**Hand-over after the visit: cart carrier for hospitals**

The customer equips hospitals with driverless transport, one site at a time. They want an automatic guided vehicle that drives under a meal or linen cart, lifts it off the floor and carries it to the ward by itself. Porters now push these carts all day. They expect to take about 60 vehicles a year, and each site has its own routes.

**The cart is fixed.** It weighs up to 454 kg full. Its flat underside is 355 mm above the floor, with 650 mm clear between the castors. It is 790 mm long, 800 mm wide and 1.67 m tall. Its castors must come at least 40 mm off the floor, within 5 s.

**The building**
- 2 m/s on the level, and ramps of 8% with a full cart.
- Service lifts are rated at 1,000 kg for vehicle and cart together. The vehicle may be 1.9 m long at most.
- Doorways are 2.1 m high.
- It must turn round in a lobby 2.8 m wide.
- Floors are sealed vinyl, mopped daily. Nothing may be cut into them or stuck on them for guidance. Corridors are full of beds and people.
- Surfaces that touch the cart are wiped with disinfectant every day.

**Running**
- Six hours on a charge, budgeted at 400 W mean.
- The sites have 48 V floor chargers with two contacts 240 mm apart.
- If a vehicle dies in a corridor, one person must be able to set the cart down and push the vehicle aside.
- The hospital's own technicians change batteries, tyres and sensors with hand tools.
- It must satisfy ISO 3691-4 for driverless trucks.

**Our side.** We are a small special-vehicle builder with our own machining, fabrication, electrical and assembly bays. Regular suppliers cover castings, forgings, gears, mouldings, printed parts, rubber, springs, coatings, hydraulics, drives and controls.

The designer's answer:

**What the cart and the building ask for**

The cart leaves a tunnel 355 mm high and 650 mm wide. Everything that goes under it must fit there, and the rest must stand ahead of it. I budget 432 kg for the vehicle, so 886 kg moves with a full cart.

On an 8% ramp the pull is 886 × 9.81 × (0.08 + 0.015 rolling) = 826 N. The lift raises the cart and about 56 kg of deck: 510 × 9.81 = 5.00 kN.

**Three wheels or six**

Two driven wheels amidships with castors at the corners would turn on the spot. With castors 1.2 m apart, though, the middle wheels hang 1,200 × 0.08 / 4 = 24 mm clear at the foot of a ramp, so they need sprung drives. Three wheels always stand on the floor. I take one steered drive wheel in front and two fixed wheels 750 mm behind it.

Steered to 90°, the vehicle pivots about the middle of its rear axle. Its farthest corner, on the door, sweeps 1.22 m. The price is side stability, which I come back to in the check.

**A low deck and a tall nose**

The lowered deck is 327 mm high, 28 mm under the cart. It is 604 mm wide, and the safety edges on the chassis make 616 mm, which leaves 17 mm a side. Electronics and controls stand in a cabinet at the front.

The deck's skirt hangs 4 mm outside the chassis wall. A skirt 120 mm deep would end 3 mm above the wall at full lift, open that gap to 5 mm and could catch a fingertip as the deck comes down. So it is 130 mm deep and still overlaps the wall by 7 mm. Lowered, it stays 27 mm above the stop button in the tail, which leaves room for a finger.

With no marks allowed on the floor, the vehicle finds its way by laser. A scanner at ankle height would see beds and legs. On a mast its window starts at 1,875 mm, above the raised cart's top at 327 + 76 + 1,313 = 1,716 mm.

**Lifting a load that sits off centre**

The cart's middle is 398 mm ahead of the rear axle, so the front lifting points take three quarters of it. Four separate cylinders would rise unevenly without flow dividers. A self-locking screw could lift the load too, but on a dead vehicle it would have to be cranked down by hand.

I use one hydraulic plunger of 25 mm, which turns a front cross shaft. Two tie rods pull a rear shaft round with it. Four cranks of 80 mm radius carry rollers in slotted tracks under the deck frame, and two guide posts take side loads.

- Pressure: 5.00 kN × 80/95 / 491 mm² = 8.6 MPa, half of the relief valve's 17 MPa.
- Time: 0.65 l/min moves the plunger at 22 mm/s, and 90 mm of plunger gives 76 mm of deck in 4.1 s.
- Twist: the left crank and its tie rod take about 200 N m through the 35 mm shaft. Over 358 mm that is 0.35°, so the left side lags by 0.5 mm.

The shafts run in spherical bearings that tilt, so their four blocks need not be exactly in line.

**Traction inside a 290 mm half-width**

The wheel needs 826 N × 0.105 m = 87 N m on the ramp. A 5 N m motor through 74/17 × 65/15 = 18.9:1 gives 90 N m at 95% efficiency. At 2 m/s the motor turns at 3,430 rpm, within its 3,500. Its 1.5 kW holds about 1.7 m/s on the full ramp.

The two gear stages fold back onto the wheel's own axis. Wheel, gearbox, motor, brake and encoder then reach 271 mm from the steering axis and pass the side wall. The unit swings through the left side of the chassis, so the hydraulic pack and steering motor stand on the right.

About 500 kg rests on this wheel, and its tyre is rated at 1,000 kg. The outer taper bearing is centred 5.5 mm from the tyre's middle, so the vertical load hardly bends the shaft. The 12 N m spring-applied brake gives 226 N m at the wheel, or 2.15 kN at the tread. Holding on the ramp takes 695 N.

**Steering on the spot**

Scrubbing the tyre takes about 0.6 × 4.9 kN × 17.5 mm = 51 N m. The gear motor's 40 N m through 80/30 teeth gives over 100 N m. A crossed roller bearing with 50.9 kN static rating carries the unit under a 15 mm plate. The traction cables rise through its bore and lie in a flat spiral that winds and unwinds.

A dead gear motor leaves the wheel at its last angle. So the steering pinion carries a 17 mm hexagon, and a box key reaches it through a plugged hole in the deck, ahead of the cart. The rubber strips under the cart stop short of the plug. The chassis hides the wheel, so the key first turns it to a stop; from either stop, 96° × 80/30 = 256° of the key back bring it straight. The key is 250 mm long with a 160 mm cross handle, which clears cart and cabinet, and it belongs behind the door, but isn't in the model yet.

**Energy kept low**

Four 12 V, 75 Ah sealed lead blocks hold 3.6 kWh, and six hours at 400 W take 2.4 kWh. A lithium pack would be lighter, but 90 kg low between the axles is useful ballast under a tall cart. Two copper contacts under the tail meet the charger.

**Sixty a year: plate, bar and few tools**

- Chassis, cabinet and mast are mostly laser-cut and folded S235, with tabs that place the two cross members, then welded and powder coated. The seats for drive plate and lift bearings carry 3 mm of stock and are faced in one set-up after welding.
- The deck skin is stainless 304, for the disinfectant. Rubber strips carry the cart.
- The gear case is milled from a block. A casting would still need every bore machined.
- The traction gears are hobbed from 16MnCr5 and case hardened. The slower steering gears are hobbed from C45 and blackened.
- Sensor boxes, speaker cover and cable guide are printed in PA12, because moulds would not pay.
- Rear wheels, the drive tyre, bearings, motors, hydraulics, scanners and controllers are bought.

**Cables, assembly and the technician**

Power cables run mainly on the right and signals mainly on the left, up to one bulkhead connector each. The two battery cables have a plug of their own. The hose from pack to cylinder stays on the right too.

The chassis gets its rear wheels, then the lift linkage. The drive module is built on the bench and lowered onto two dowels. Lift frame, batteries, cabinet and deck skin follow.

For service, four side screws free the deck skin, and the batteries lift out by their handles through the open frame. With the nose on stands, the drive wheel and the front safety scanner each come out through the floor. The electronics are behind one door.

**Check against the brief**

- Cart fit: met, 28 mm above and 17 mm a side; docking straight enough for that is to be tested.
- Castors 40 mm clear within 5 s: met, 76 − 28 = 48 mm in 4.1 s.
- 2 m/s on the level: met, at 3,430 of 3,500 rpm and 130 N × 0.105 m = 14 of 90 N m.
- 8% ramp with 454 kg: 87 of 90 N m on assumed drag and efficiency doesn't show it; the motor's heating must be worked out for the longest ramp. **Missed at a sharp foot**: 24 mm of clearance over a 430 mm nose overhang passes only 5.6%. The customer must say whether the ramp's foot can be eased over about a metre; otherwise the underside must rise from 24 to 35 mm.
- Service lift: met at 886 kg by the mass budget; the first vehicle is to be weighed.
- Length: met, 1,654 mm over tail button and door latches.
- Doorway: met, 1,940 mm.
- Turning: met, a 2.45 m circle.
- Guidance without floor marks: met in layout; each site's routes are to be tested.
- Six hours: met on paper at 67% discharge of new blocks, or 83% once they have aged to 80%; the supplier's six-hour curve must confirm that, and the 400 W is to be tested.
- Charger: met for 48 V and 240 mm; the height of the site's contacts is to be asked.
- Disinfectant: to be tested on strips and coating.
- Dead vehicle: setting the cart down is met, as a backup battery opens the lowering valve. It can release the brake instead. The push is to be tested. With the wheel turned across, the tyre would slide sideways and resist a straight push with 0.6 × (500 − 454 × 398/750) × 9.81 = 1.5 kN, so the box key first turns the wheel straight. Scrubbing the tyre takes 1.5 kN × 17.5 mm × 30/80 = 10 N m at the key, or 63 N at each end of its handle; the drag of the dead gear motor comes on top and is to be tested.
- Hand-tool service: met for sensors and whole wheels, but not yet for batteries: each weighs 22.5 kg and sits near the floor, so the site needs a small workshop hoist to lift it. **Missed for the tyres alone**: the drive tyre needs a press and the rear treads are part of their wheels, so the site would need spare wheels. The customer hasn't agreed to them or the hoist yet; without spare wheels, the wheels need bolted-on tyres, and without a hoist, the battery needs lighter blocks.
- Wet floors: full braking needs a grip of 2.15 / 4.9 = 0.44 with a full cart and 2.15 / 2.54 = 0.85 without one, which isn't shown; the wet stopping distance must be measured and the scanners' fields set by it.
- ISO 3691-4: to be assessed and tested.

Two weak spots stay open. Three wheels under a tall cart mean slow corners: the safety controller allows 2 m/s only to 3° of steering, which is 2² × tan 3° / 0.75 = 0.28 m/s² sideways, and 0.2 m/s beyond 20°. The tipping limit is to be worked out for braking in a curve on the ramp, once the customer gives the full cart's centre of gravity. The wheel gear's keys see about 260 MPa and the counter gear's key 240 MPa under full brake torque; what they bear over repeated stops must be calculated.

design.py (build123d, millimetres) builds the pieces and their assembly, and ends with product, the parts list, where each made piece names the folder of its shop programs. Its other words: bodies: what moves as one, the first standing still; joins: how the copies of a body hold; joints: a tree, each at 0 in the pose drawn; stops: copies that meet at the end of a range; loops: pins that close a linkage; couples: gears, screws, belts and cables; followers: pushed along until they touch; rolls: how it runs on the floor; cables: drawn only; order: each copy with the way it comes from, and how far; show: about six seconds of the product at work; along: threaded on before the wire is fixed; carries: the load of its use; yearly: how many are made in a year; spec: the ratings, loads, sizes and flows of such a product; drives: what moves each axis; tools: tool points with their payload; tolerances: datums, sizes and fits that matter, by piece. Part 1 of 6:

FILE: design.py
"""Hospital cart AGV: a tricycle with one steered drive wheel and a hydraulic lifting deck.

x runs forward from the rear axle, y to the left, z up from the floor.
"""
from functools import cache
from itertools import cycle
from math import acos, asin, atan2, cos, degrees, hypot, pi, radians, sin, sqrt, tan

from build123d import *


LEFT, RIGHT = 1, -1
SIDES = (RIGHT, LEFT)
X, Y, Z = Vector(1, 0, 0), Vector(0, 1, 0), Vector(0, 0, 1)
FIT_UP = 0.3  # play in a laser-cut hole
BEARING_GRIP, SEAT_GRIP, SLIP = 0.012, 0.03, 0.02  # on a bearing's m5 journal, in an N7 seat, and off a shaft that slides in
LEAD_IN = 0.5
SOCKET_DEPTH, DOWEL_DEPTH, DOWEL_SUNK, DOWEL_SLOT = 10, 10, 9.5, 6.05
PITCH = {3: 0.5, 4: 0.7, 5: 0.8, 6: 1, 8: 1.25, 10: 1.5, 12: 1.75, 16: 2, 20: 2.5}  # ISO 261, coarse
CLEAR = {3: 3.4, 4: 4.5, 5: 5.5, 6: 6.6, 8: 9, 10: 11, 12: 13.5, 16: 17.5}  # ISO 273, medium
BUTTON_HOLE = 22.3  # IEC 60947-5-1
CLINCH_HOLE = 5.4  # for a self-clinching nut M4

# Chassis
TAIL, NOSE, HALF_W, CORNER_R, WALL = -418, 1180, 295, 40, 5
SILL, WALL_TOP, NOSE_TOP, CABINET_BACK = 24, 270, 335, 980
FLOOR_T = 6
INNER_W, FLOOR_TOP = HALF_W - WALL, SILL + FLOOR_T
SLOT_H, NOSE_SLOT, TAIL_SLOT = 25, (1054, 121), (-292, 102)  # where each scanner slot ends, and its height
NOSE_SENSOR = (130, 240)
TAIL_STOP = (-190, 140)  # the lowered skirt stays 27 above its button
EDGE_FROM, EDGE_TO, EDGE_Z, EDGE_H, EDGE_T = -378, 1125, 64, 16, 13  # side safety edges; they trip after 2 and stand 6 proud of the deck's skirt
EDGE_LEAD_X, EDGE_HOLE = 1100, 8
STRINGER_Y, STRINGER_T, STRINGER_FROM = 210, 10, -155
BAY_Y = STRINGER_Y + STRINGER_T
BAY_W = INNER_W - BAY_Y
MEMBER_T, MID_MEMBER_X, FRONT_MEMBER_X = 20, 430, 935
FRONT_MEMBER_H, TAIL_BEAM_H, TAIL_BEAM_L = 70, 30, 480
MEMBER_TAB_H, FLOOR_TABS = 20, [(side * 90, side * 130) for side in SIDES]  # tabs set the front member in the walls and the mid member in the floor
SEAT_STOCK, SEAT_THREAD = 3, 20  # the stock lies on both members and the four ledges, which are faced, tapped and reamed in one set-up after welding
NOSE_TOP_T = 10
CABINET_BOLTS = [(x, side * 197) for side in SIDES for x in (1008, 1078, 1150)]
NOSE_WINDOW = (-105, -45, 282, 312)  # the traction cables pass the nose's back here
HATCH_WAY, HATCH_PLAY = (1010, 1169, -105, 105), 0.5  # with the nose on stands, its scanner drops out through the floor here
HATCH_X, HATCH_SEAT_L, HATCH_SEAT_Y, HATCH_PITCH, HATCH_SINK = 1090, 140, (80, 115), (100, 182), 13.5
WHEEL_WAY = 108  # steered hard right, the drive wheel slides off its shaft and drops through the floor

# Rear wheels
REAR_D, REAR_W, REAR_RIM_D, REAR_HUB_L, TRACK = 250, 55, 220, 64, 510
REAR_Z = REAR_D / 2
AXLE_D, AXLE_HEAD_D, AXLE_HEAD_L, AXLE_L, AXLE_SHANK_L, AXLE_SOCKET = 30, 40, 7.5, 115, 82.5, 12
SUNK, HEAD_PLAY = 0.5, 0.1  # pin heads lie this far under the wall's face, and are so much smaller than their seats
BEARING_6206, BEARING_6202, BEARING_32006 = (30, 62, 16), (15, 35, 11), (30, 55, 17)

# Traction; lengths along the wheel's axis count from the middle of the tyre
WHEELBASE, DRIVE_D, DRIVE_W, DRIVE_RIM_D = 750, 210, 70, 170
DRIVE_Z = DRIVE_D / 2
HUB_WEB, HUB_BORE, WHEEL_PCD, TYRE_GRIP = 10, 150, 60, 0.08
GEAR_M, GEAR_Z, PINION_Z, GEAR_SHIFT, BACKLASH = 1.5, 65, 15, 0.3, 0.1  # the slow stage, spur
FAST_M, FAST_GEAR_Z, FAST_PINION_Z = 1.25, 74, 17  # the motor's stage, helical
CENTRES = GEAR_M * (GEAR_Z + PINION_Z) / 2
HELIX = degrees(acos(FAST_M * (FAST_GEAR_Z + FAST_PINION_Z) / 2 / CENTRES))
CASE_FROM, CASE_FLOOR, CASE_TO, COVER_T, CASE_R, CASE_ROOM_R, CASE_CORNER = 38, 54, 100, 14, 68, 54, 6
CARRIER_FROM, CARRIER_D, CARRIER_FLANGE_D, CARRIER_FLANGE_T, CARRIER_PILOT_D, CARRIER_PCD = -12, 72, 104, 10, 68, 88
OUTER_BEARING_AT, SEAL_D, SEAL_W = -3, 40, 7
WHEEL_GEAR_BORE, WHEEL_GEAR_L, WHEEL_GEAR_FACE, END_WASHER = 28, 24, 18, (38, 6)
COUNTER_GEAR_BORE, COUNTER_GEAR_L, COUNTER_GEAR_FACE, NECK_D = 17, 14, 12, 19
COUNTER_HUB_D, COUNTER_HUB_L, WHEEL_GEAR_HUB_D = 30, 6, 42
ANVIL_WAY, CORE_PLUG_H = 14, 3  # the press's anvil reaches the countershaft's whole end face through the floor of the case, beside the carrier's flange
WHEEL_GRIP, COUNTER_GRIP = 0.015, 0.012  # H6/n5 centres the gears, and 15 and 13 kN press the tightest on; the keys carry the brake's 226 and 52 N m at 260 and 240 MPa
PLUG_SHANK_D, PLUG_SHANK_L, PLUG_GRIP, MOTOR_NOSE, CROSS_PIN = 12, 22, 0.015, 10, (4, 24)  # the motor pinion's shank, pinned in the motor's shaft
MOTOR_D, MOTOR_L, MOTOR_PILOT_D, MOTOR_PCD, MOTOR_FLANGE_T = 110, 96, 60, 122, 8  # square flange, M6
BRAKE_D, BRAKE_L, BRAKE_PCD, BRAKE_BORE, RELEASE_PCD = 103, 43, 90, 15, 80
TACHO_D, TACHO_L, TACHO_PCD = 44, 18, 54
COUNTER_SEAT, COUNTER_PLAY = BEARING_6202[1] + 0.012, 0.3  # H7, so the bearings slide in; the cover's seat is deeper by the play
MOTOR_AT = CASE_TO + COVER_T
BRAKE_AT = MOTOR_AT + MOTOR_L
CASE_SCREW_R = (CASE_R + CASE_ROOM_R) / 2
COVER_SCREWS = [(0, -CASE_SCREW_R), *[(s * x, y) for s in SIDES for x, y in ((CASE_SCREW_R, 0), (CASE_SCREW_R, 60), (42, 111))]]
COVER_DOWELS = [(-CASE_SCREW_R, 30), (CASE_SCREW_R, 80)]
COVER_JACKS = [(-x, y) for x, y in COVER_DOWELS]  # two screws here push the cover off its sealant
CASE_BOLTS = [(s * 56, y) for s in SIDES for y in (50, 88)]
CASE_DOWELS = [(s * 58, 69) for s in SIDES]
COVER_THREAD, CASE_THREAD, CASE_BOLT_SINK, MOTOR_PILOT_DEPTH, PINION_WAY, BEARING_RELIEF = 14, 16, 9, 3, 30, 26
OIL_LEVEL, BREATHER_AT = (15, 77), (60, 68)  # above the axle, and along it
DRAIN_AT, DRAIN_FACE = 68, (16, 1)  # along the axle; its spot face

# Steering
STEER_M, STEER_Z, STEER_PINION_Z, ENCODER_PINION_Z, STEER_BACKLASH = 3, 80, 30, 18, 0.2
STEER_STOP, LIMIT_AT, PLUNGER_OUT = 96, 95.5, 3  # the controller steers to 90 each way, and the limit switches open at 92
STEER_GEAR_AT, STEER_GEAR_T, STEER_GEAR_BORE, RING_SEAT = 226, 22, 76, 2
RING_D, RING_OD, RING_B, RING_PITCH, RING_PCI, RING_PCO, RING_N, RING_SINK = 80, 165, 22, 124, 97, 148, 10, 5.4
RING_AT = STEER_GEAR_AT + STEER_GEAR_T - RING_SEAT
CASE_TOP = STEER_GEAR_AT - DRIVE_Z
DRIVE_PLATE_T, DRIVE_PLATE_HALF_W, DRIVE_PLATE_BOLTS = 15, 164, (-120, -40, 40, 120)
PLATE_DOWEL, PLATE_DOWEL_SUNK, PLATE_DOWEL_HOLE = (8, 24), 12, 8.03  # pressed into the members; the plate slides onto them
STEER_MOTOR_ANGLE, ENCODER_ANGLE, POST_ANGLE, POST_SPAN = -54, -99, 15, 128
POST_D, POST_SPIGOT, POST_SPIGOT_L, RING_SCREW_SINK = 22, 14, 6, 5.5  # the posts' spigots set the centre distance of both pinions
MOTOR_PLATE_AT, MOTOR_PLATE_T, STEER_PILOT_D, STEER_PCD, STEER_SHAFT_D = 205, 10, 50, 68, 20
STEER_PINION_T, ENCODER_PINION_T, ENCODER_HUB_D, ENCODER_HUB_L = 24, 12, 25, 11
HAND_HEX, HAND_HEX_PCD, HAND_HEX_SUNK, KEY_HOLE = (17, 10), 34, 15.5, 30  # the hexagon on the pinion, its dowels, and the box key's way through drive plate and deck
ENCODER_PILOT_D, ENCODER_PCD, ENCODER_SHAFT, ENCODER_FLAT = 36, 48, (10, 20), 4.5
SWING_R = 116  # what turns with the wheel stays inside it
STOP_R, STOP_D, LIMIT_R = 103, 13, 107.5  # the plungers ride on the rim of the dog's head

# Traction cables, from the steered unit to the drive plate
PHASE_D, LEAD_D = 7, 5
SHOE_AT, SHOE_FLOOR, SHOE_BEND, SHOE_MOUTH = 215, 4, (-53.5, 25), 36  # the guide's shoe: its underside, the centre of its bend, and where the cables enter
SHOE_LANES = {LEAD_D: (18, 23), PHASE_D: (29, 36, 43)}  # radii in the bend
SHOE_SCREWS = [(-50, 20), (-50, -28), (-84, -28)]
PIPE_D, PIPE_WALL, PIPE_TOP = 64, 3, 308
RISER_X = {LEAD_D: -4, PHASE_D: 3}
COIL_Z, COIL_R, COIL_ANGLES = 290, (57, 105), (115, 630)  # the lowest cable's height; the spiral's radius and angle at both ends
DRIVE_PLUG_AT, DRIVE_PLUG_SIZE, DRIVE_PLUG_SCREWS = (148, -75), (56, 56, 24), 47

# Lift
STROKE, RAISED = 76, 50
CRANK_R, CRANK_T, CRANK_Y, CRANK_HUB_R, CRANK_TIP_R = 80, 12, 173, 30, 16  # the rod ends' barrels pass the tips at both ends of the stroke
SHAFT_X, SHAFT_Z, SHAFT_D = (-225, 500), 240, 35
CRANK_ANGLE = degrees(asin((RAISED - STROKE / 2) / CRANK_R))
BLOCK_Y, BLOCK_T, BLOCK_L, BLOCK_FOOT, BLOCK_EAR, BLOCK_R, BLOCK_BOLTS = 266, 20, 104, 27, 20, 29, 80
BEARING_GE25, BUSH_L, BUSH_BALL_D, BUSH_SHOULDER_D = (25, 42, 20), 16, 35.5, 38  # ISO 12240-1, series E: the bushes tilt 7 degrees, so the welded ledges needn't be in line
JOURNAL_D, BUSH_SEAT, END_PLAY = BEARING_GE25[0] + 0.01, BEARING_GE25[1] - 0.012, 0.5  # k6 and M7
LEDGE_W, LEDGE_H, LEDGE_LIP = 30, 22, 2  # the cutter leaves a lip along the wall
ANCHOR, ANCHOR_HEAD_D, ANCHOR_D, ANCHOR_HOLE, ANCHOR_SOCKET = (172, 64), 26, 20, 16.5, 8
CYLINDER_Y, CYLINDER_CLOSED, CYLINDER_STROKE, EYE_W, FORK_W, FORK_PIN_D = 248, 312, 100, 25, 32, 16
FORK_SLOT, FORK_L = 42, 54  # from the pin: the slot's bottom is clear of the lever with the plunger right out
PLUNGER_D = 25  # the empty deck gives 9 bar, enough to lower itself, and the loaded one 86
LEVER_R, LEVER_TIP_R, LEVER_LEAD = 95, 19, 15
ROLLER_D, ROLLER_W, ROD_END_H, ROD_END_B, ROD_ENGAGED = 30, 14, 50, 16, 18
TIE_Y = CRANK_Y + CRANK_T + ROD_END_B / 2
TIE_L = SHAFT_X[1] - SHAFT_X[0] - 2 * (ROD_END_H - ROD_ENGAGED)
GUIDE_X, GUIDE_Y, GUIDE_D, GUIDE_L, GUIDE_STUD = 175, 255, 30, 155, 26
GUIDE_BLOCK, GUIDE_BOLTS, LINER_OD, SHELF_AT, SHELF_T = (90, 60, 45), 64, 40, 210, 10
GUIDE_SOCKET, GUIDE_BOLT_SINK, LINER_FLANGE = 10, 15, (46, 3)
LIFT_SWITCH_Z = (128, 198)  # they see the end of the left guide post, down and up
PACK_X, PACK_Y, PACK_L, PACK_W, PACK_FEET, MOUNT_H = 760, -234, 330, 92, (306, 64), 20

# Deck; heights as lowered
DECK_FROM, DECK_TO, DECK_HALF_W, DECK_TOP, SKIRT_BOTTOM, SKIN_T = -443, 956, 302, 327, 187, 3  # at full lift the skirt still overlaps the wall by 7
STRIP_T, STRIP_W, STRIP_Y, STRIP_TO, LIP_T, LIP_W, LIP_Y = 10, 90, 160, 820, 8, 22, 284  # the strips end between the cart's front and the key's plug
SKIN_TOP = DECK_TOP - STRIP_T
SKIN_SCREW_X, SKIN_SCREW_Z, SKIN_SCREW_WAY = (-228, 819), 294, 22
UPSTAND_TOP, UPSTAND_CORNER, SKIRT_CORNER = 380, (10, 20), 6
SKIN_BOSS_D, SKIN_BOSS_T = 32, 4
FINGER_GAP, GUARD_TOP = 4, 400
RAIL, RAIL_WALL, RAIL_R, RAIL_Y, RAIL_FROM, RAIL_TO = 40, 3, 4.5, 190, TAIL, 953
RAIL_Z = SKIN_TOP - SKIN_T - RAIL / 2
PAD_T = RAIL_Z - RAIL / 2 - WALL_TOP
CROSS_TUBE_X, FLAT_TUBE_X, FLAT_TUBE_H = (-380, -215), 480, 20  # the frame is open over all four batteries
ARM_H, OUTRIGGER_W, GUIDE_ARM_W, GUIDE_ARM_L = 30, 30, 50, 72
OUTRIGGER_L = DECK_HALF_W - SKIN_T - SKIN_BOSS_T - RAIL_Y - RAIL / 2
TRACK_T, TRACK_X, TRACK_PLAY = 12, 75, 0.8
DECK_SENSOR_X, DECK_SENSOR_Y = (735, 775), -250

# Battery: four blocks of BCI group 24
CELL, CELL_ROOM, CELL_GAP = (260, 168, 211), (260.5, 174), 14  # without its packing the tray takes the group's full 260 x 173
BATTERY_X, TRAY_T, TRAY_H = 158, 2, 40
CLAMP_SIZE, CLAMP_ROD_Y, CLAMP_ROD_L, CLAMP_T = (300, 110), 30, 240, 6
BATTERY_Z = FLOOR_TOP + TRAY_T
POLE, BATTERY_FUSE_X, FUSE_STUD_L = (104, 54), 270, 16  # the fuse holder sits on two flush-head studs, so no screw points at a battery
CONTACT_HEAD, INSULATOR_FLANGE = 2.5, 1.5
CHARGE_X, CHARGE_Y, CHARGE_HOLE = -305, 120, 24

# Cable clamps: the opening's width, height and height over the foot, and their places
RING_CLAMP, RING_CLAMP_AT = (13, 21, 1.5), [(40, 3 - COIL_R[1])]
POWER_Y, SIGNAL_Y, LIMIT_LEAD_Y, DROP_Y = -155, 190, 135, -80
POWER_CLAMP, POWER_CLAMP_AT = (20, 20, 0), [(WHEELBASE + k * 150, POWER_Y) for k in (-1, 0, 1)]
SIGNAL_CLAMP, SIGNAL_CLAMP_AT = (14, 7, 0), [(WHEELBASE, SIGNAL_Y)]
LIMIT_CLAMP, LIMIT_CLAMP_AT = (4, 4, 5), [(x, LIMIT_LEAD_Y) for x in (-70, 110)]  # they hold the far limit switch's lead clear of the drive plate's underside
CROSS_CLAMP_AT = (-126, 92)  # a third, turned across, holds it off the edge of the plate's window
DROP_CLAMP, DROP_CLAMP_Z = (19, 9, 3), (90, 205)  # the battery's cables come down the front of the mid member, 70 from the lift's linkage
DROP_NOTCH_W, DROP_NOTCH_Z, DROP_Z = 30, 225, 252
CABLE_CLAMP_FOOT = 4

# Safety scanners
SCANNER_X, SCANNER_BACK, SCANNER_SCREWS, BRACKET_T, BRACKET_FOOT = (-350, 1112), 52, (36, 55, 105), 4, 48
FOOT_SCREWS, LEVEL_D, LEVEL_L, LEVEL_GAP = [(-19, -36), (-19, 36), (-38, 0)], 12, 14, 2  # each goes through a hollow screw that levels the bracket
# The nose's scanner hangs under the nose top on three such screws. The rear one is set on the bench; the front two stand just behind the door, ahead of the
# electrics and their looms, and level it while the vehicle is powered: together for pitch, against each other for roll
HANGER_REAR, HANGER_FRONT, HANGER_LEVEL_L = (-25, 0), [(92, side * 60) for side in SIDES], 20  # from the scanner's back
HANGER_SPAN, HANGER_HALF_W, HANGER_CORNER, HANGER_TAB = (-43, 103), 70, 25, 46
HANGER_TOP = NOSE_TOP - NOSE_TOP_T - LEVEL_GAP

# Cabinet
SHEET, KNEE, CABINET_TOP, HOOD_LEAN, ROOF_T, CABINET_FLOOR_T = 3, 885, 1072, 20, 5, 8
RIB_Y, RIB_T, RIB_H = (148, 194), 5, 50
DOOR_SIZE, DOOR_Z, DOOR_DEPTH, DOOR_GAP, DOOR_T = 508, 607, 16, 1, 2
DOOR_FACE = NOSE + DOOR_GAP + DOOR_DEPTH
OPENING = (-205, 232, 375, 839)
GASKET_W, GASKET_T, GASKET_WALL, COLLAR_H, COLLAR_SET = 12, 10, 1.5, 8, 2  # the shut door flattens its hollow seal to 7 on a collar round the opening, with 75 N in all
DOOR_STUDS = [(y, z) for y in (-178, 145) for z in (400, 826)]
HINGE_Z, HINGE_L, HINGE_SCREW_Y, HINGE_SCREWS = (431, 783), 130, -231, 115
HINGE_AXIS, LEAF_SCREW_Y, LEAF_SCREWS = (NOSE + 6, -260), -238, 40
LATCH_Y, LATCH_Z, LATCH_SIZE, LATCH_CUT, LATCH_PIVOT = 207, (430, 790), (41, 85), (35, 79), 22
PANEL_SIZE, PANEL_UP, PANEL_T, PANEL_CUT, PANEL_SCREWS = (280, 136), 98, 3, (246, 110), (130, 124)
SCREEN_Y, SCREEN_WINDOW, SCREEN_SCREWS = 34, (140, 92), (156, 92)
PANEL_KEY, PANEL_SOCKET, PANEL_PORT, PANEL_LEDS = (-98, -38), (-98, 10), (-98, 41), [(-66, v) for v in (-22, 0, 22)]
PORT_CUT, PORT_SCREWS = (19.5, 11), 25  # D-sub, 9 poles
STOP_Y, RESET_AT, SIDE_KEY_AT = 248, (1035, 993), (1038, 930)
EYE_BOX, EYE_BOX_X, EYE_BOX_Z, EYE_BOX_WALL = (85, 52, 43), 1003, 806, 3
EYE_BOX_SCREWS, EYE_LEAD_X, LEAD_HOLE = [(26, 17), (26, -17)], 26, 16
DOME_SIZE, DOME_R, DOME_SCREWS, SPEAKER_SCREWS = (94, 176, 52), 20, 140, 54
AERIAL_X, AERIAL_Y, AERIAL_H = 1012, 112, 140
GROMMET_AT, GROMMET_HOLE, FAN_X, FAN_HOLE, FAN_SCREWS = (1018, -138), 40, 1120, 76, 71.5
CABINET_WAY = (992, 1166, -181, 181)  # the opening in its floor
BULKHEAD_X, BULKHEAD_Y, BULKHEAD_FLANGE, BULKHEAD_CUT, BULKHEAD_SCREWS, BULKHEAD_H = 1073, 252, (140, 43, 4), (112, 35), (130, 32), 60  # heavy-duty connectors of size 24 B
LADDER_X, LADDER_W, LADDER_Z, TIE_SLOT = 1084, 50, (520, 870), (10, 4)  # the looms are tied to a ladder on each flank and two rails on the plate

# Mast
MAST_X, MAST_TOP, MAST_LEAN, MAST_FOOT_Y, LEG_T, ARCH_R, MAST_SHEET, MAST_EDGE_R = 1044, 1727, 11.5, 190, 36, 38, 2, 6
MAST_DEPTH = (114, 78)
MAST_H = MAST_TOP - CABINET_TOP
FOOT_T, FOOT_Y, FOOT_W, FOOT_BOLTS, FOOT_HOLE = 12, 171, 28, (-42, -23, 23, 42), 20
LAMP_UP, LAMP_SIZE, LAMP_SCREWS = (392, 528), (29, 104, 28), 84  # red and amber, measured along the leg
CUP_X, CUP_D, CUP_WALL, CUP_H, HEAD_T = 1052, 152, 3, 150, 15
NAV_D, NAV_TOP, NAV_PCD = 100, 1940, 126

# Electrical plate: y and z of each unit's middle
PLATE_SPAN, PLATE_T, BOSS_L = (-200, 228, 378, 836), 6, 15
PLATE_X = CABINET_BACK + SHEET + BOSS_L
ROWS, TIE_RAIL_Z = (430, 599, 774), (494, 703)
TIE_RAIL_Y, TIE_RAIL_W, TIE_RAIL_T, TIE_RAIL_LIFT = (-165, 193), 20, 3, 80
PLATE_SCREWS = [(y, z) for y in (-190, 218) for z in TIE_RAIL_Z]
FUSE_AT, PLUG_AT, CONTACTOR_AT, CONVERTER_AT = (-182, ROWS[0]), (GROMMET_AT[1], ROWS[0]), [(y, ROWS[0]) for y in (-80, -22, 36, 94)], (173, ROWS[0])
INVERTER_AT, STEER_DRIVE_AT, BOARD_AT, FUSE_BOX_AT, PRECHARGE_AT = (-120, ROWS[1]), (4, ROWS[1]), (142, 639), (112, 550), (198, 550)
COMPUTER_AT, SAFETY_AT, RADIO_AT, RESCUE_AT = ((y, ROWS[2]) for y in (-106, 40, 132, 200))
PLUG_EARS, FUSE_EARS, CONTACTOR_EARS = [(-10, 12), (10, 12)], [(0, -42), (0, 42)], [(-19, -32), (19, 32)]
BOARD_SIZE, BOARD_T, BOARD_HOLES, BOARD_LIFT = (140, 100), 1.6, (130, 90), 10
BOARD_PLUGS = {name: (16 * (k - 3), row * 38) for row, names in (
    (1, ("right eye", "right red", "right amber", "left amber", "left red", "left eye", "CAN")),
    (-1, ("supply", "pump coil", "charge coil", "valve", "fan", "cart sensor", "nose sensor"))) for k, name in enumerate(names)}
CONVERTER_SIZE, INVERTER_SIZE, STEER_DRIVE_SIZE = (90, 100, 45), (140, 180, 55), (80, 150, 45)
COMPUTER_SIZE, SAFETY_SIZE, RADIO_SIZE, FUSE_BOX_SIZE = (180, 112, 55), (100, 112, 75), (76, 100, 35), (100, 46, 35)
PRECHARGE_SIZE, RESCUE_SIZE = (50, 60, 40), (50, 112, 75)
SOCKET_D, SOCKET_H, SOCKET_PITCH = 10, 4, 14
CONVERTER_PORTS = ("minus", "plus", "IO board", "safety", "radio", "computer", "rescue")
STEER_DRIVE_PORTS = ("plus", "minus", "motor", "motor encoder", "angle", "right limit", "left limit", "STO", "CAN in", "CAN out")
COMPUTER_PORTS = ("supply", "CAN", "safety", "radio", "tag reader", "navigation", "speaker", "screen", "key", "pendant", "service", "light 1", "light 2", "light 3")
SAFETY_PORTS = ("supply", "computer", "lift switches", "tail stop", "right stop", "left stop", "right reset", "left reset", "tail scanner", "nose scanner", "right edge", "left edge",
                "speed in", "speed out", "angle in", "angle out", "first contactor", "second contactor", "precharge", "inverter STO", "steering STO", "brake", "valve in", "valve out")
RADIO_PORTS, FUSE_BOX_PORTS = ("supply", "computer", "right antenna", "left antenna"), ("switched", "pump", "steering", "battery", "key")
PRECHARGE_PORTS, RESCUE_PORTS = ("in", "out", "coil"), ("supply", "brake in", "brake out", "valve in", "valve out")
JUNCTION_AT, JUNCTION_SIZE, JUNCTION_PORTS = (340, 255), (150, 40, 22), 6

# The meal cart that it carries
CART_X, CART_BODY, CART_BASE, CART_CASTORS = 398, (680, 610), (790, 800), (520, 716)
CART_LEVELS = (0, 45, 218, 308, 1251, 1313)  # above its underside: base, plinth, lower frame, doors, upper frame
CART_CLEAR, CASTOR_D = 355, 150


# Features that many pieces share

def facing(at, way, across=None):
    """The place at a point whose z axis points that way."""
    return Location(Plane(at, x_dir=across, z_dir=way))


def polar(r, angle):
    return r * cos(radians(angle)), r * sin(radians(angle))


def circle_of(pcd, count, first=0):
    return [polar(pcd / 2, first + 360 * k / count) for k in range(count)]


def corners(w, h):
    return [(i * w / 2, j * h / 2) for i in SIDES for j in SIDES]


def ears(size):
    """Screw holes in the two mounting ears of a boxed unit."""
    return corners(size[0] - 20, size[1] - 12)


def clamp_ears(clamp, places=((0, 0),)):
    return [(x, y + s * (clamp[0] / 2 + 8)) for x, y in places for s in SIDES]


def disc(d, z0, z1, mode=Mode.ADD):
    with Locations((0, 0, (z0 + z1) / 2)):
        Cylinder(d / 2, abs(z1 - z0), mode=mode)


def bore(d, z0, z1):
    disc(d, z0, z1, Mode.SUBTRACT)


def block(x0, x1, y0, y1, z0, z1, mode=Mode.ADD):
    with Locations(((x0 + x1) / 2, (y0 + y1) / 2, (z0 + z1) / 2)):
        Box(abs(x1 - x0), abs(y1 - y0), abs(z1 - z0), mode=mode)


def window(x0, x1, y0, y1, r=0, mode=Mode.SUBTRACT):
    with Locations(((x0 + x1) / 2, (y0 + y1) / 2)):
        RectangleRounded(abs(x1 - x0), abs(y1 - y0), r, mode=mode) if r else Rectangle(abs(x1 - x0), abs(y1 - y0), mode=mode)


def holes(d, points):
    with Locations(*points):
        Circle(d / 2, mode=Mode.SUBTRACT)


def bores(d, points, z0, z1):
    with Locations(*points):
        bore(d, z0, z1)


def drilled(d, depth, places):
    """Blind holes that end in a drill's point, each down the -z of its place."""
    point = d / 2 / tan(radians(59))
    with Locations(*places):
        bore(d, -depth, 0)
        with Locations((0, 0, -depth - point / 2)):
            Cone(0, d / 2, point, mode=Mode.SUBTRACT)


def tapped(d, depth, places):
    """Blind threads; the tap drill goes three pitches deeper."""
    drilled(round(d - PITCH[d] + 0.01, 1), depth + 3 * PITCH[d], places)
    with Locations(*places):
        bore(d, -depth, 0)


def break_edges(builder, size, *rims):
    """Chamfers the round edges about z that are given as (diameter, z)."""
    on_axis = [e for e in builder.edges().filter_by(GeomType.CIRCLE) if hypot(e.arc_center.X, e.arc_center.Y) < 1e-3]
    chamfer([e for e in on_axis for d, z in rims if abs(e.radius - d / 2) < 1e-3 and abs(e.arc_center.Z - z) < 1e-3], size)


def lead_in(d, places):
    """Chamfers the mouth of a bore that runs down the -z of each place."""
    with Locations(*places), Locations((0, 0, -LEAD_IN / 2)):
        Cone(d / 2, d / 2 + LEAD_IN, LEAD_IN, mode=Mode.SUBTRACT)


def hexagon(flats, z0, z1, mode=Mode.ADD):
    add(Solid.extrude(Face(Wire.make_polygon([(*polar(flats / sqrt(3), 60 * k), z0) for k in range(6)])), (0, 0, z1 - z0)), mode=mode)


def lever(hub_r, tip_r, length, angle):
    """A tapered arm from a hub at the origin."""
    spread = degrees(acos((hub_r - tip_r) / length))
    tip = Vector(polar(length, angle))
    Circle(hub_r)
    with Locations(tip):
        Circle(tip_r)
    Polygon(polar(hub_r, angle - spread), tip + Vector(polar(tip_r, angle - spread)), tip + Vector(polar(tip_r, angle + spread)), polar(hub_r, angle + spread), align=None)


def ring(outer, inner, length):
    with BuildPart() as part:
        disc(outer, 0, length)
        bore(inner, 0, length)
    return part.part


def pitch_radius(module, count, helix=0):
    return module * count / 2 / cos(radians(helix))


def helix_lead(module, count, helix):
    return 2 * pi * pitch_radius(module, count, helix) / tan(radians(helix))


def gear_outline(module, count, shift=0, backlash=0, helix=0):
    """Involute teeth, 20 degrees, with a tooth on +x and the root curve that a hob leaves."""
    a, r, depth, round_r = radians(20), pitch_radius(module, count, helix), module * (1.25 - shift), 0.25 * module
    half = (pi * module / 2 - backlash) / 2 + shift * module * tan(a)
    centre_v = depth - round_r
    centre_u = half + centre_v * tan(a) + round_r / cos(a)
    slant = 1 / cos(radians(helix))

    def cut_by(u, v, normal):
        """Where the hob's point (u along its pitch line, v below it) touches the tooth."""
        reach = v / tan(normal) / slant
        return polar(hypot(reach, r - v), degrees((u * slant + reach) / r - atan2(reach, r - v)))

    tip_r, across = r + module * (1 + shift), atan2(slant * tan(a), 1)
    top, low = -(sqrt(tip_r**2 - (r * cos(across)) ** 2) - r * sin(across)) * sin(across), centre_v + round_r * sin(a)
    flank = [cut_by(half + v * tan(a), v, a) for v in (top + (low - top) * k / 4 for k in range(5))]
    root = [cut_by(centre_u - round_r * cos(n), centre_v + round_r * sin(n), n) for n in map(radians, (20, 28, 42, 62, 90))]
    step, flipped = 360 / count, lambda points: [(x, -y) for x, y in points]
    tooth = [*(Edge.make_spline([Vector(p) for p in side]) for side in (flank, root, flipped(flank), flipped(root))),
             Edge.make_three_point_arc(flipped(flank)[0], (tip_r, 0), flank[0]),
             Edge.make_three_point_arc(root[-1], polar(r - depth, step / 2), Vector(flipped(root)[-1]).rotate(Axis.Z, step))]
    return Face(Wire([edge.rotate(Axis.Z, k * step) for k in range(count) for edge in tooth]))


def teeth(module, count, z0, z1, shift=0, backlash=0):
    add(Solid.extrude(Pos(0, 0, z0) * gear_outline(module, count, shift, backlash), (0, 0, z1 - z0)))


def helical_teeth(module, count, z0, z1, shift, helix, turned=0):
    """Right-handed for a positive helix; halfway up, a tooth stands at the angle that is given."""
    twist = 360 * (z1 - z0) / helix_lead(module, count, helix)
    section = Pos(0, 0, z0) * Rot(0, 0, turned - twist / 2) * gear_outline(module, count, shift, BACKLASH, helix)
    add(Solid.extrude_linear_with_rotation(section, (0, 0, z0), (0, 0, z1 - z0), twist))


def keyseat(shaft_d, key, z, way=1):
    """A round-ended seat on +x or -x for a key (width, height, length, depth in the shaft) to DIN 6885."""
    with BuildSketch(Plane(x_dir=way * Y, z_dir=way * X, origin=(0, 0, 0)).offset(shaft_d / 2 - key[3])) as seat:
        with Locations((0, z)):
            SlotOverall(key[2], key[0], rotation=90)
    extrude(seat.sketch, key[1], mode=Mode.SUBTRACT)


def keyway_reach(shaft_d, key):
    return shaft_d / 2 - key[3] + key[1] + 0.3


def keyway(shaft_d, key, z0, z1, way=1):
    block(0, way * keyway_reach(shaft_d, key), -key[0] / 2, key[0] / 2, z0, z1, Mode.SUBTRACT)


WHEEL_KEY, COUNTER_KEY, STEER_KEY, BRAKE_KEY = (8, 7, 22, 4), (5, 5, 18, 3), (6, 6, 20, 3.5), (5, 5, 16, 3)


# Chassis

def side_wall(side):
    """Half of the chassis shell, from the seam in the tail to the seam in the nose. The pins' seats are bored in line with the stringer's after welding."""
    with BuildPart() as wall:
        with BuildSketch(Plane.XY.offset(SILL)):
            window(TAIL, NOSE, -HALF_W, HALF_W, CORNER_R, Mode.ADD)
            window(TAIL + WALL, NOSE - WALL, -INNER_W, INNER_W, CORNER_R - WALL)
            window(TAIL, NOSE, 0, -side * HALF_W)
        extrude(amount=NOSE_TOP - SILL)
        with BuildSketch(Plane.XZ):
            window(TAIL - 1, CABINET_BACK, WALL_TOP, NOSE_TOP + 1, mode=Mode.ADD)
            window(FRONT_MEMBER_X - FIT_UP / 2, FRONT_MEMBER_X + MEMBER_T + FIT_UP / 2, WALL_TOP - MEMBER_TAB_H, WALL_TOP, mode=Mode.ADD)
            for (end, z), beyond in ((NOSE_SLOT, NOSE + SLOT_H), (TAIL_SLOT, TAIL - SLOT_H)):
                with Locations(((end + beyond) / 2, z)):
                    SlotOverall(abs(beyond - end), SLOT_H)
            with Locations((0, REAR_Z)):
                Circle(AXLE_HEAD_D / 2)
            with Locations((EDGE_LEAD_X, EDGE_Z)):
                Circle(EDGE_HOLE / 2)
            if side == RIGHT:
                with Locations(ANCHOR):
                    Circle(ANCHOR_HEAD_D / 2)
        extrude(amount=HALF_W + 1, both=True, mode=Mode.SUBTRACT)
        x, at, d = (NOSE - WALL, NOSE_SENSOR, 30.5) if side == LEFT else (TAIL, TAIL_STOP, BUTTON_HOLE)
        with Locations(facing((x, *at), X)):
            bore(d, 0, WALL)
    return wall.part


def make_left_wall():
    return side_wall(LEFT)


def make_right_wall():
    return side_wall(RIGHT)


SCANNER_WAY = (-1, 1)
BRACKET_BOLTS = [(SCANNER_X[0] + SCANNER_BACK - u, v) for u, v in FOOT_SCREWS]
HANGER_BOLT, *HANGER_BOLTS = [(SCANNER_X[1] - SCANNER_BACK + u, v) for u, v in (HANGER_REAR, *HANGER_FRONT)]
PACK_MOUNTS = [(PACK_X + x, PACK_Y + y) for x, y in corners(*PACK_FEET)]
CLAMP_RODS = [(BATTERY_X, side * CLAMP_ROD_Y) for side in SIDES]
JUNCTION_EARS = [(s * (JUNCTION_SIZE[0] / 2 - 7), 0) for s in SIDES]
FLOOR_CLAMP_SCREWS = clamp_ears(POWER_CLAMP, POWER_CLAMP_AT) + clamp_ears(SIGNAL_CLAMP, SIGNAL_CLAMP_AT)
DROP_CLAMP_SCREWS = [(y, z) for z, y in clamp_ears(DROP_CLAMP, [(z, DROP_Y) for z in DROP_CLAMP_Z])]


def make_floor():
    with BuildPart() as floor:
        with BuildSketch():
            window(TAIL + WALL, NOSE - WALL, -INNER_W, INNER_W, CORNER_R - WALL + 0.5, Mode.ADD)
            for side in SIDES:
                window(-100, 100, side * (BAY_Y + 1), side * HALF_W)
            holes(2 * WHEEL_WAY, [(WHEELBASE, 0)])
            window(WHEELBASE - WHEEL_WAY, WHEELBASE + 10, -WHEEL_WAY, WHEEL_WAY, 10)
            window(*HATCH_WAY, 6)
            for tab in FLOOR_TABS:
                window(MID_MEMBER_X - FIT_UP / 2, MID_MEMBER_X + MEMBER_T + FIT_UP / 2, min(tab) - FIT_UP / 2, max(tab) + FIT_UP / 2)
            holes(CHARGE_HOLE + 0.2, [(CHARGE_X, side * CHARGE_Y) for side in SIDES])
            holes(6, BRACKET_BOLTS + PACK_MOUNTS + CLAMP_RODS)
            holes(5, [Vector(JUNCTION_AT) + ear for ear in JUNCTION_EARS] + FLOOR_CLAMP_SCREWS)
        extrude(amount=FLOOR_T)
    return floor.part


def make_stringer():
    with BuildPart() as stringer:
        with BuildSketch():
            window(STRINGER_FROM, MID_MEMBER_X + MEMBER_T, FLOOR_TOP, WALL_TOP, mode=Mode.ADD)
            window(245, 390, 75, 225, 25)
            holes(AXLE_D, [(0, REAR_Z)])
            holes(ANCHOR_HOLE, [ANCHOR])
        extrude(amount=STRINGER_T)
    return stringer.part


def make_gusset():
    with BuildPart() as gusset:
        with BuildSketch():
            Rectangle(BAY_W, WALL_TOP - FLOOR_TOP, align=(Align.CENTER, Align.MIN))
        extrude(amount=WALL)
    return gusset.part


def mid_member_plate(stock=0):
    with BuildPart() as plate:
        with BuildSketch():
            window(-STRINGER_Y, STRINGER_Y, FLOOR_TOP, WALL_TOP + stock, mode=Mode.ADD)
            for side, tab in zip(SIDES, FLOOR_TABS):
                window(*tab, SILL + 1, FLOOR_TOP, mode=Mode.ADD)
                window(side * (CRANK_Y - 5), side * (STRINGER_Y + 20), 135, WALL_TOP + 20, 10)
                window(side * 150, side * 202, FLOOR_TOP - 20, FLOOR_TOP + 30, 10)
            window(-20, 140, 85, 220, 20)
            window(DROP_Y - DROP_NOTCH_W / 2, DROP_Y + DROP_NOTCH_W / 2, DROP_NOTCH_Z, WALL_TOP + 20, 8)
        extrude(amount=MEMBER_T)
    return plate.part


def front_member_plate(stock=0):
    with BuildPart() as plate:
        with BuildSketch():
            window(-INNER_W, INNER_W, WALL_TOP - FRONT_MEMBER_H, WALL_TOP, mode=Mode.ADD)
            window(-HALF_W, HALF_W, WALL_TOP - MEMBER_TAB_H, WALL_TOP, mode=Mode.ADD)
            window(-DRIVE_PLATE_HALF_W - 2, DRIVE_PLATE_HALF_W + 2, WALL_TOP - MEMBER_TAB_H, WALL_TOP + stock, mode=Mode.ADD)
        extrude(amount=MEMBER_T)
    return plate.part


def plate_seat():
    """The drive plate's screws and dowel in the top of a member."""
    tapped(10, SEAT_THREAD, [facing((y, WALL_TOP, MEMBER_T / 2), Y) for y in DRIVE_PLATE_BOLTS])
    drilled(PLATE_DOWEL[0], PLATE_DOWEL_SUNK + 0.5, [facing((0, WALL_TOP, MEMBER_T / 2), Y)])
    lead_in(PLATE_DOWEL[0], [facing((0, WALL_TOP, MEMBER_T / 2), Y)])


def make_mid_member():
    with BuildPart() as member:
        add(mid_member_plate())
        plate_seat()
        tapped(5, 9, [(y, z, MEMBER_T) for y, z in DROP_CLAMP_SCREWS])
    return member.part


def make_front_member():
    with BuildPart() as member:
        add(front_member_plate())
        plate_seat()
    return member.part


def make_tail_beam():
    with BuildPart() as beam:
        block(0, MEMBER_T, -TAIL_BEAM_L / 2, TAIL_BEAM_L / 2, -TAIL_BEAM_H, 0)
    return beam.part


LEDGE_HOLES = [(s * BLOCK_BOLTS / 2, BLOCK_Y + BLOCK_T / 2 - INNER_W) for s in SIDES]


def make_ledge():  # welded underneath and at both ends
    with BuildPart() as ledge:
        block(-BLOCK_L / 2, BLOCK_L / 2, -LEDGE_W, 0, -LEDGE_H, 0)
        block(-BLOCK_L / 2, BLOCK_L / 2, -LEDGE_LIP, 0, 0, SEAT_STOCK)
        bores(10, LEDGE_HOLES, -LEDGE_H, 0)
    return ledge.part


def make_guide_shelf():
    with BuildPart() as shelf:
        with BuildSketch():
            Rectangle(GUIDE_BLOCK[0] + 6, BAY_W)
            holes(GUIDE_D + 4, [(0, 0)])
            holes(10, [(s * GUIDE_BOLTS / 2, 0) for s in SIDES])
        extrude(amount=SHELF_T)
    return shelf.part


def make_switch_plate():
    with BuildPart() as plate:
        with BuildSketch():
            window(-BAY_W / 2, BAY_W / 2, LIFT_SWITCH_Z[0] - 20, SHELF_AT, mode=Mode.ADD)
            holes(12, [(0, z) for z in LIFT_SWITCH_Z])
        extrude(amount=WALL)
    return plate.part


def make_nose_back():
    with BuildPart() as back:
        with BuildSketch():
            window(-INNER_W, INNER_W, WALL_TOP, NOSE_TOP, mode=Mode.ADD)
            window(*NOSE_WINDOW, 10)
        extrude(amount=WALL)
    return back.part


GUARD_T = CABINET_BACK - DECK_TO - FINGER_GAP


def make_finger_guard():
    """Fills the slot between the deck and the cabinet over the whole stroke."""
    with BuildPart() as guard:
        with BuildSketch():
            window(-HALF_W, HALF_W, WALL_TOP, GUARD_TOP, 3, Mode.ADD)
            window(*NOSE_WINDOW, 10)
        extrude(amount=GUARD_T)
    return guard.part


def nose_outline(back, inset):
    """The plan of the nose, set in from the outside."""
    window(back - 2 * CORNER_R, NOSE - inset, inset - HALF_W, HALF_W - inset, CORNER_R - inset + 0.5, Mode.ADD)
    window(back - 2 * CORNER_R, back, -HALF_W, HALF_W)


BULKHEAD_AT = [(BULKHEAD_X, side * BULKHEAD_Y) for side in SIDES]
BULKHEAD_HOLES = [(x + u, y + v) for x, y in BULKHEAD_AT for u, v in corners(*BULKHEAD_SCREWS)]


def make_nose_top():
    with BuildPart() as top:
        with BuildSketch():
            nose_outline(CABINET_BACK + WALL, WALL)
            holes(FAN_HOLE, [(FAN_X, 0)])
            with Locations(*BULKHEAD_AT):
                RectangleRounded(*BULKHEAD_CUT, 3, mode=Mode.SUBTRACT)
            holes(GROMMET_HOLE, [GROMMET_AT])
            holes(10, CABINET_BOLTS)
            holes(6, [HANGER_BOLT])
            holes(LEVEL_D, HANGER_BOLTS)
            holes(4, BULKHEAD_HOLES + [(FAN_X + x, y) for x, y in corners(FAN_SCREWS, FAN_SCREWS)])
        extrude(amount=NOSE_TOP_T)
    return top.part


HATCH_SCREWS = [(HATCH_X + x, y) for x, y in corners(*HATCH_PITCH)]


def make_nose_hatch():  # lies flush in the floor
    with BuildPart() as hatch:
        with BuildSketch():
            window(*[edge - way * HATCH_PLAY for edge, way in zip(HATCH_WAY, SIDES * 2)], 6, Mode.ADD)
        extrude(amount=FLOOR_T)
        with Locations(*[facing(at, -Z) for at in HATCH_SCREWS]):
            CounterSinkHole(CLEAR[6] / 2, HATCH_SINK / 2, FLOOR_T, counter_sink_angle=90)
    return hatch.part


def make_hatch_seat():  # welded on the floor, over one side of the hatch
    with BuildPart() as seat:
        with BuildSketch():
            window(-HATCH_SEAT_L / 2, HATCH_SEAT_L / 2, *HATCH_SEAT_Y, 3, Mode.ADD)
            holes(6, [(x, y) for x, y in corners(*HATCH_PITCH) if y > 0])
        extrude(amount=FLOOR_T)
    return seat.part


def pan(length, width, height, t, open_end=False):
    """A folded pan with open corner seams. Its underside lies on z = 0; the bends have an inside radius of t."""
    relief = 2 * t + 0.5
    with BuildPart() as part:
        for plane, span, run in ((Plane.YZ, width, length), (Plane.XZ, length, width)):
            with BuildSketch(plane):
                window(-span / 2, span / 2, 0, 2 * height, 2 * t, Mode.ADD)
                window(t - span / 2, span / 2 - t, t, 2 * height, t)
                window(-span, span, height, 2 * height)
            extrude(amount=run / 2 - relief, both=True)
        for x, y in corners(length - 4 * t - 1, width - 4 * t - 1):
            sx, sy = (1 if v > 0 else -1 for v in (x, y))
            block(x, sx * (length / 2 - t), sy * (width / 2 - t), sy * width / 2, relief, height)
            block(sx * (length / 2 - t), sx * length / 2, y, sy * (width / 2 - t - FIT_UP), relief, height)
        if open_end:
            block(length / 2 - relief, length, -width, width, 0, height, Mode.SUBTRACT)
    return part.part


def make_battery_tray():
    length, width = 2 * (CELL_ROOM[0] + TRAY_T) + CELL_GAP, 2 * (CELL_ROOM[1] + TRAY_T)
    with BuildPart() as tray:
        add(pan(length, width, TRAY_H, TRAY_T))
        bores(CLEAR[6], [(0, side * CLAMP_ROD_Y) for side in SIDES], 0, TRAY_T)
        with Locations((ANCHOR[0] - BATTERY_X, -width / 2)):  # lets the anchor pin's nut and its socket pass
            block(-20, 20, 0, TRAY_T, 14, TRAY_H, Mode.SUBTRACT)
    return tray.part


PACKING_T = CELL_ROOM[1] - CELL[1]


def make_battery_packing():
    with BuildPart() as packing:
        block(-100, 100, 3 * TRAY_T, TRAY_H, 0, PACKING_T)
    return packing.part


def make_battery_divider():
    with BuildPart() as divider:
        block(-60, 60, TRAY_T, TRAY_H, 0, CELL_GAP)
    return divider.part


def make_battery_clamp():  # holds the inner corners of all four blocks, well away from their poles
    with BuildPart() as clamp:
        with BuildSketch():
            RectangleRounded(*CLAMP_SIZE, 8)
            holes(CLEAR[6], [(0, side * CLAMP_ROD_Y) for side in SIDES])
            holes(4, [(BATTERY_FUSE_X - BATTERY_X + x, y) for x, y in FUSE_EARS])
        extrude(amount=CLAMP_T)
    return clamp.part


# The drip tray's corners are sealed with a bead that isn't drawn
def make_drip_tray():
    with BuildPart() as tray:
        add(pan(PACK_L + 12, PACK_W + 12, 18, TRAY_T))
        bores(CLEAR[6], corners(*PACK_FEET), 0, TRAY_T)
    return tray.part


def make_tail_scanner_bracket():
    """An angle whose upright carries the scanner; the upright's front is x = 0."""
    t, (y, low, high) = BRACKET_T, SCANNER_SCREWS
    plane = TAIL_SLOT[1] - FLOOR_TOP - LEVEL_GAP
    top = plane + high + 12
    with BuildPart() as bracket:
        with BuildSketch(Plane.XZ):
            window(-2 * top, 0, 0, 2 * top, 2 * t, Mode.ADD)
            window(-2 * top, -t, t, 2 * top, t)
            window(-BRACKET_FOOT, 0, 0, top, mode=Mode.INTERSECT)
        extrude(amount=y + 14, both=True)
        bores(LEVEL_D, FOOT_SCREWS, 0, t)
        bores(CLEAR[5], [facing((0, s * y, plane + z), -X) for s in SIDES for z in (low, high)], 0, t)
    return bracket.part


def make_nose_scanner_bracket():
    """A fork whose top is z = 0. The tab that is folded down between its arms carries the scanner, and its front is x = 0."""
    t, (y, low, high), (back, front) = BRACKET_T, SCANNER_SCREWS, HANGER_SPAN
    plane = NOSE_SLOT[1] - HANGER_TOP
    foot = plane + low - 12
    with BuildPart() as bracket:
        with BuildSketch(Plane.XY.offset(-t)) as fork:
            half = [(back, HANGER_HALF_W - HANGER_CORNER), (back + HANGER_CORNER, HANGER_HALF_W), (front, HANGER_HALF_W)]
            Polygon(*[(u, -v) for u, v in half], *half[::-1], align=None)
            fillet(fork.vertices(), t)
            window(-2 * t, front, -HANGER_TAB - t, HANGER_TAB + t)
            with Locations(*[(-2 * t, s * (HANGER_TAB + t / 2)) for s in SIDES]):
                SlotCenterToCenter(t, t, mode=Mode.SUBTRACT)
            holes(LEVEL_D, [HANGER_REAR])
            holes(6, HANGER_FRONT)
        extrude(amount=t)
        with BuildSketch(Plane.XZ):
            window(2 * foot, 0, 2 * foot, 0, 2 * t, Mode.ADD)
            window(2 * foot, -t, 2 * foot, -t, t)
            window(-2 * t, 0, foot, 0, mode=Mode.INTERSECT)
        extrude(amount=HANGER_TAB, both=True)
        bores(CLEAR[5], [facing((0, s * y, plane + z), -X) for s in SIDES for z in (low, high)], 0, t)
    return bracket.part


def make_charge_insulator():
    with BuildPart() as bush:
        disc(56, -INSULATOR_FLANGE, 0)
        disc(CHARGE_HOLE, 0, FLOOR_T - 0.5)
        bore(10.2, -INSULATOR_FLANGE, FLOOR_T)
        break_edges(bush, 0.5, (CHARGE_HOLE, FLOOR_T - 0.5))
    return bush.part


CONTACT_STUD = 30


def make_charge_contact():
    with BuildPart() as contact:
        disc(44, -CONTACT_HEAD, 0)
        disc(10, 0, CONTACT_STUD)
        break_edges(contact, 1, (44, -CONTACT_HEAD), (10, CONTACT_STUD))
    return contact.part


# Rear wheels

def key_socket(flats, z):
    """A broached hexagon in the lower end of a pin, with room for the chips behind it."""
    drilled(flats, SOCKET_DEPTH + 3, [facing((0, 0, z), -Z)])
    hexagon(flats, z, z + SOCKET_DEPTH, Mode.SUBTRACT)


def make_rear_axle():
    with BuildPart() as axle:
        disc(AXLE_HEAD_D - HEAD_PLAY, 0, AXLE_HEAD_L)
        disc(AXLE_D - SLIP, AXLE_HEAD_L, AXLE_SHANK_L)
        disc(20, AXLE_SHANK_L, AXLE_L)
        break_edges(axle, 1, (AXLE_HEAD_D - HEAD_PLAY, 0), (AXLE_D - SLIP, AXLE_SHANK_L))
        break_edges(axle, LEAD_IN, (AXLE_HEAD_D - HEAD_PLAY, AXLE_HEAD_L))
        break_edges(axle, 1.5, (20, AXLE_L))
        key_socket(AXLE_SOCKET, 0)
    return axle.part

def sleeve(outer, inner, length):
    with BuildPart() as part:
        disc(outer, 0, length)
        bore(inner, 0, length)
        break_edges(part, 0.5, *[(d, z) for d in (outer, inner) for z in (0, length)])
    return part.part


def make_wheel_spacer():
    return sleeve(38, AXLE_D + 0.2, REAR_HUB_L - 2 * BEARING_6206[2])


def make_thrust_ring():  # welded to the stringer
    return ring(40, AXLE_D + 2, TRACK / 2 - REAR_HUB_L / 2 - BAY_Y)


# Traction

def make_wheel_hub():
    rim = DRIVE_RIM_D + TYRE_GRIP
    with BuildPart() as hub:
        disc(rim, 0, DRIVE_W)
        bore(HUB_BORE, HUB_WEB, DRIVE_W)
        bore(30, 0, HUB_WEB)
        break_edges(hub, 1, (rim, 0), (rim, DRIVE_W), (HUB_BORE, DRIVE_W), (30, 0), (30, HUB_WEB))
        bores(CLEAR[8], circle_of(WHEEL_PCD, 6), 0, HUB_WEB)
    return hub.part


FLANGE_AT = HUB_WEB - DRIVE_W / 2
WHEEL_KEY_AT = CASE_FLOOR + WHEEL_KEY[2] / 2
WHEEL_GEAR_END = CASE_FLOOR + WHEEL_GEAR_L
WHEEL_SHAFT_END = WHEEL_GEAR_END - 0.5
TIGHT_END = OUTER_BEARING_AT + BEARING_32006[2]
WHEEL_SHAFT_SEATS = [(SEAL_D, CARRIER_FROM - 2, OUTER_BEARING_AT), (BEARING_32006[0] + BEARING_GRIP, OUTER_BEARING_AT, TIGHT_END),
                     (BEARING_32006[0] - 0.01, TIGHT_END, CASE_FLOOR - 1), (WHEEL_GEAR_BORE + WHEEL_GRIP, CASE_FLOOR - 1, WHEEL_SHAFT_END)]  # seal, pressed cone, spacer with sliding cone, gear


def make_wheel_shaft():
    flange_end = CARRIER_FROM - 2
    with BuildPart() as shaft:
        disc(29.97, FLANGE_AT - 8, FLANGE_AT)
        disc(80, FLANGE_AT, flange_end)
        for seat in WHEEL_SHAFT_SEATS:
            disc(*seat)
        break_edges(shaft, LEAD_IN, (80, FLANGE_AT), (80, flange_end), WHEEL_SHAFT_SEATS[3][::2])
        break_edges(shaft, 0.3, WHEEL_SHAFT_SEATS[2][::2])
        break_edges(shaft, 1, (29.97, FLANGE_AT - 8), (SEAL_D, OUTER_BEARING_AT))
        bores(8, circle_of(WHEEL_PCD, 6), FLANGE_AT, flange_end)
        tapped(8, 17, [(0, 0, WHEEL_SHAFT_END)])
        for way in SIDES:
            keyseat(WHEEL_GEAR_BORE, WHEEL_KEY, WHEEL_KEY_AT, way)
    return shaft.part


CONE_SPACER = (38, BEARING_32006[0] + 0.2, CASE_FLOOR - BEARING_32006[2] - TIGHT_END)


def make_cone_spacer():  # its length is ground to suit, so that the clamped bearings have 0.02 of preload
    return sleeve(*CONE_SPACER)


END_SINK = 18


def make_end_washer():
    d, t = END_WASHER
    with BuildPart() as washer:
        disc(d, 0, t)
        with Locations((0, 0, t)):
            CounterSinkHole(CLEAR[8] / 2, END_SINK / 2, t, counter_sink_angle=90)
    return washer.part


def make_bearing_carrier():
    seat, width, end = BEARING_32006[1] - SEAT_GRIP, BEARING_32006[2], CASE_FLOOR - 2
    with BuildPart() as carrier:
        disc(CARRIER_D, CARRIER_FROM, CASE_FROM)
        disc(CARRIER_FLANGE_D, CASE_FROM - CARRIER_FLANGE_T, CASE_FROM)
        disc(CARRIER_PILOT_D - 0.03, CASE_FROM, end)
        bore(BEARING_32006[1] - 6, CARRIER_FROM, end)
        bore(seat, CARRIER_FROM, OUTER_BEARING_AT + width)
        bore(seat, CASE_FLOOR - width, end)
        break_edges(carrier, 1, (CARRIER_D, CARRIER_FROM), (seat, CARRIER_FROM), (seat, end), (CARRIER_PILOT_D - 0.03, end))
        break_edges(carrier, 0.5, (CARRIER_FLANGE_D, CASE_FROM), (CARRIER_FLANGE_D, CASE_FROM - CARRIER_FLANGE_T))
        bores(CLEAR[8], circle_of(CARRIER_PCD, 6), CASE_FROM - CARRIER_FLANGE_T, CASE_FROM)
    return carrier.part


def dowel_slot(dowels, r=DOWEL_SLOT / 2):
    """The second of two dowels stands in a short slot that points at the first."""
    (x0, y0), (x1, y1) = dowels
    with BuildSketch() as slot:
        with Locations((x1, y1)):
            SlotCenterToCenter(2, 2 * r, rotation=degrees(atan2(y1 - y0, x1 - x0)))
    return slot.sketch
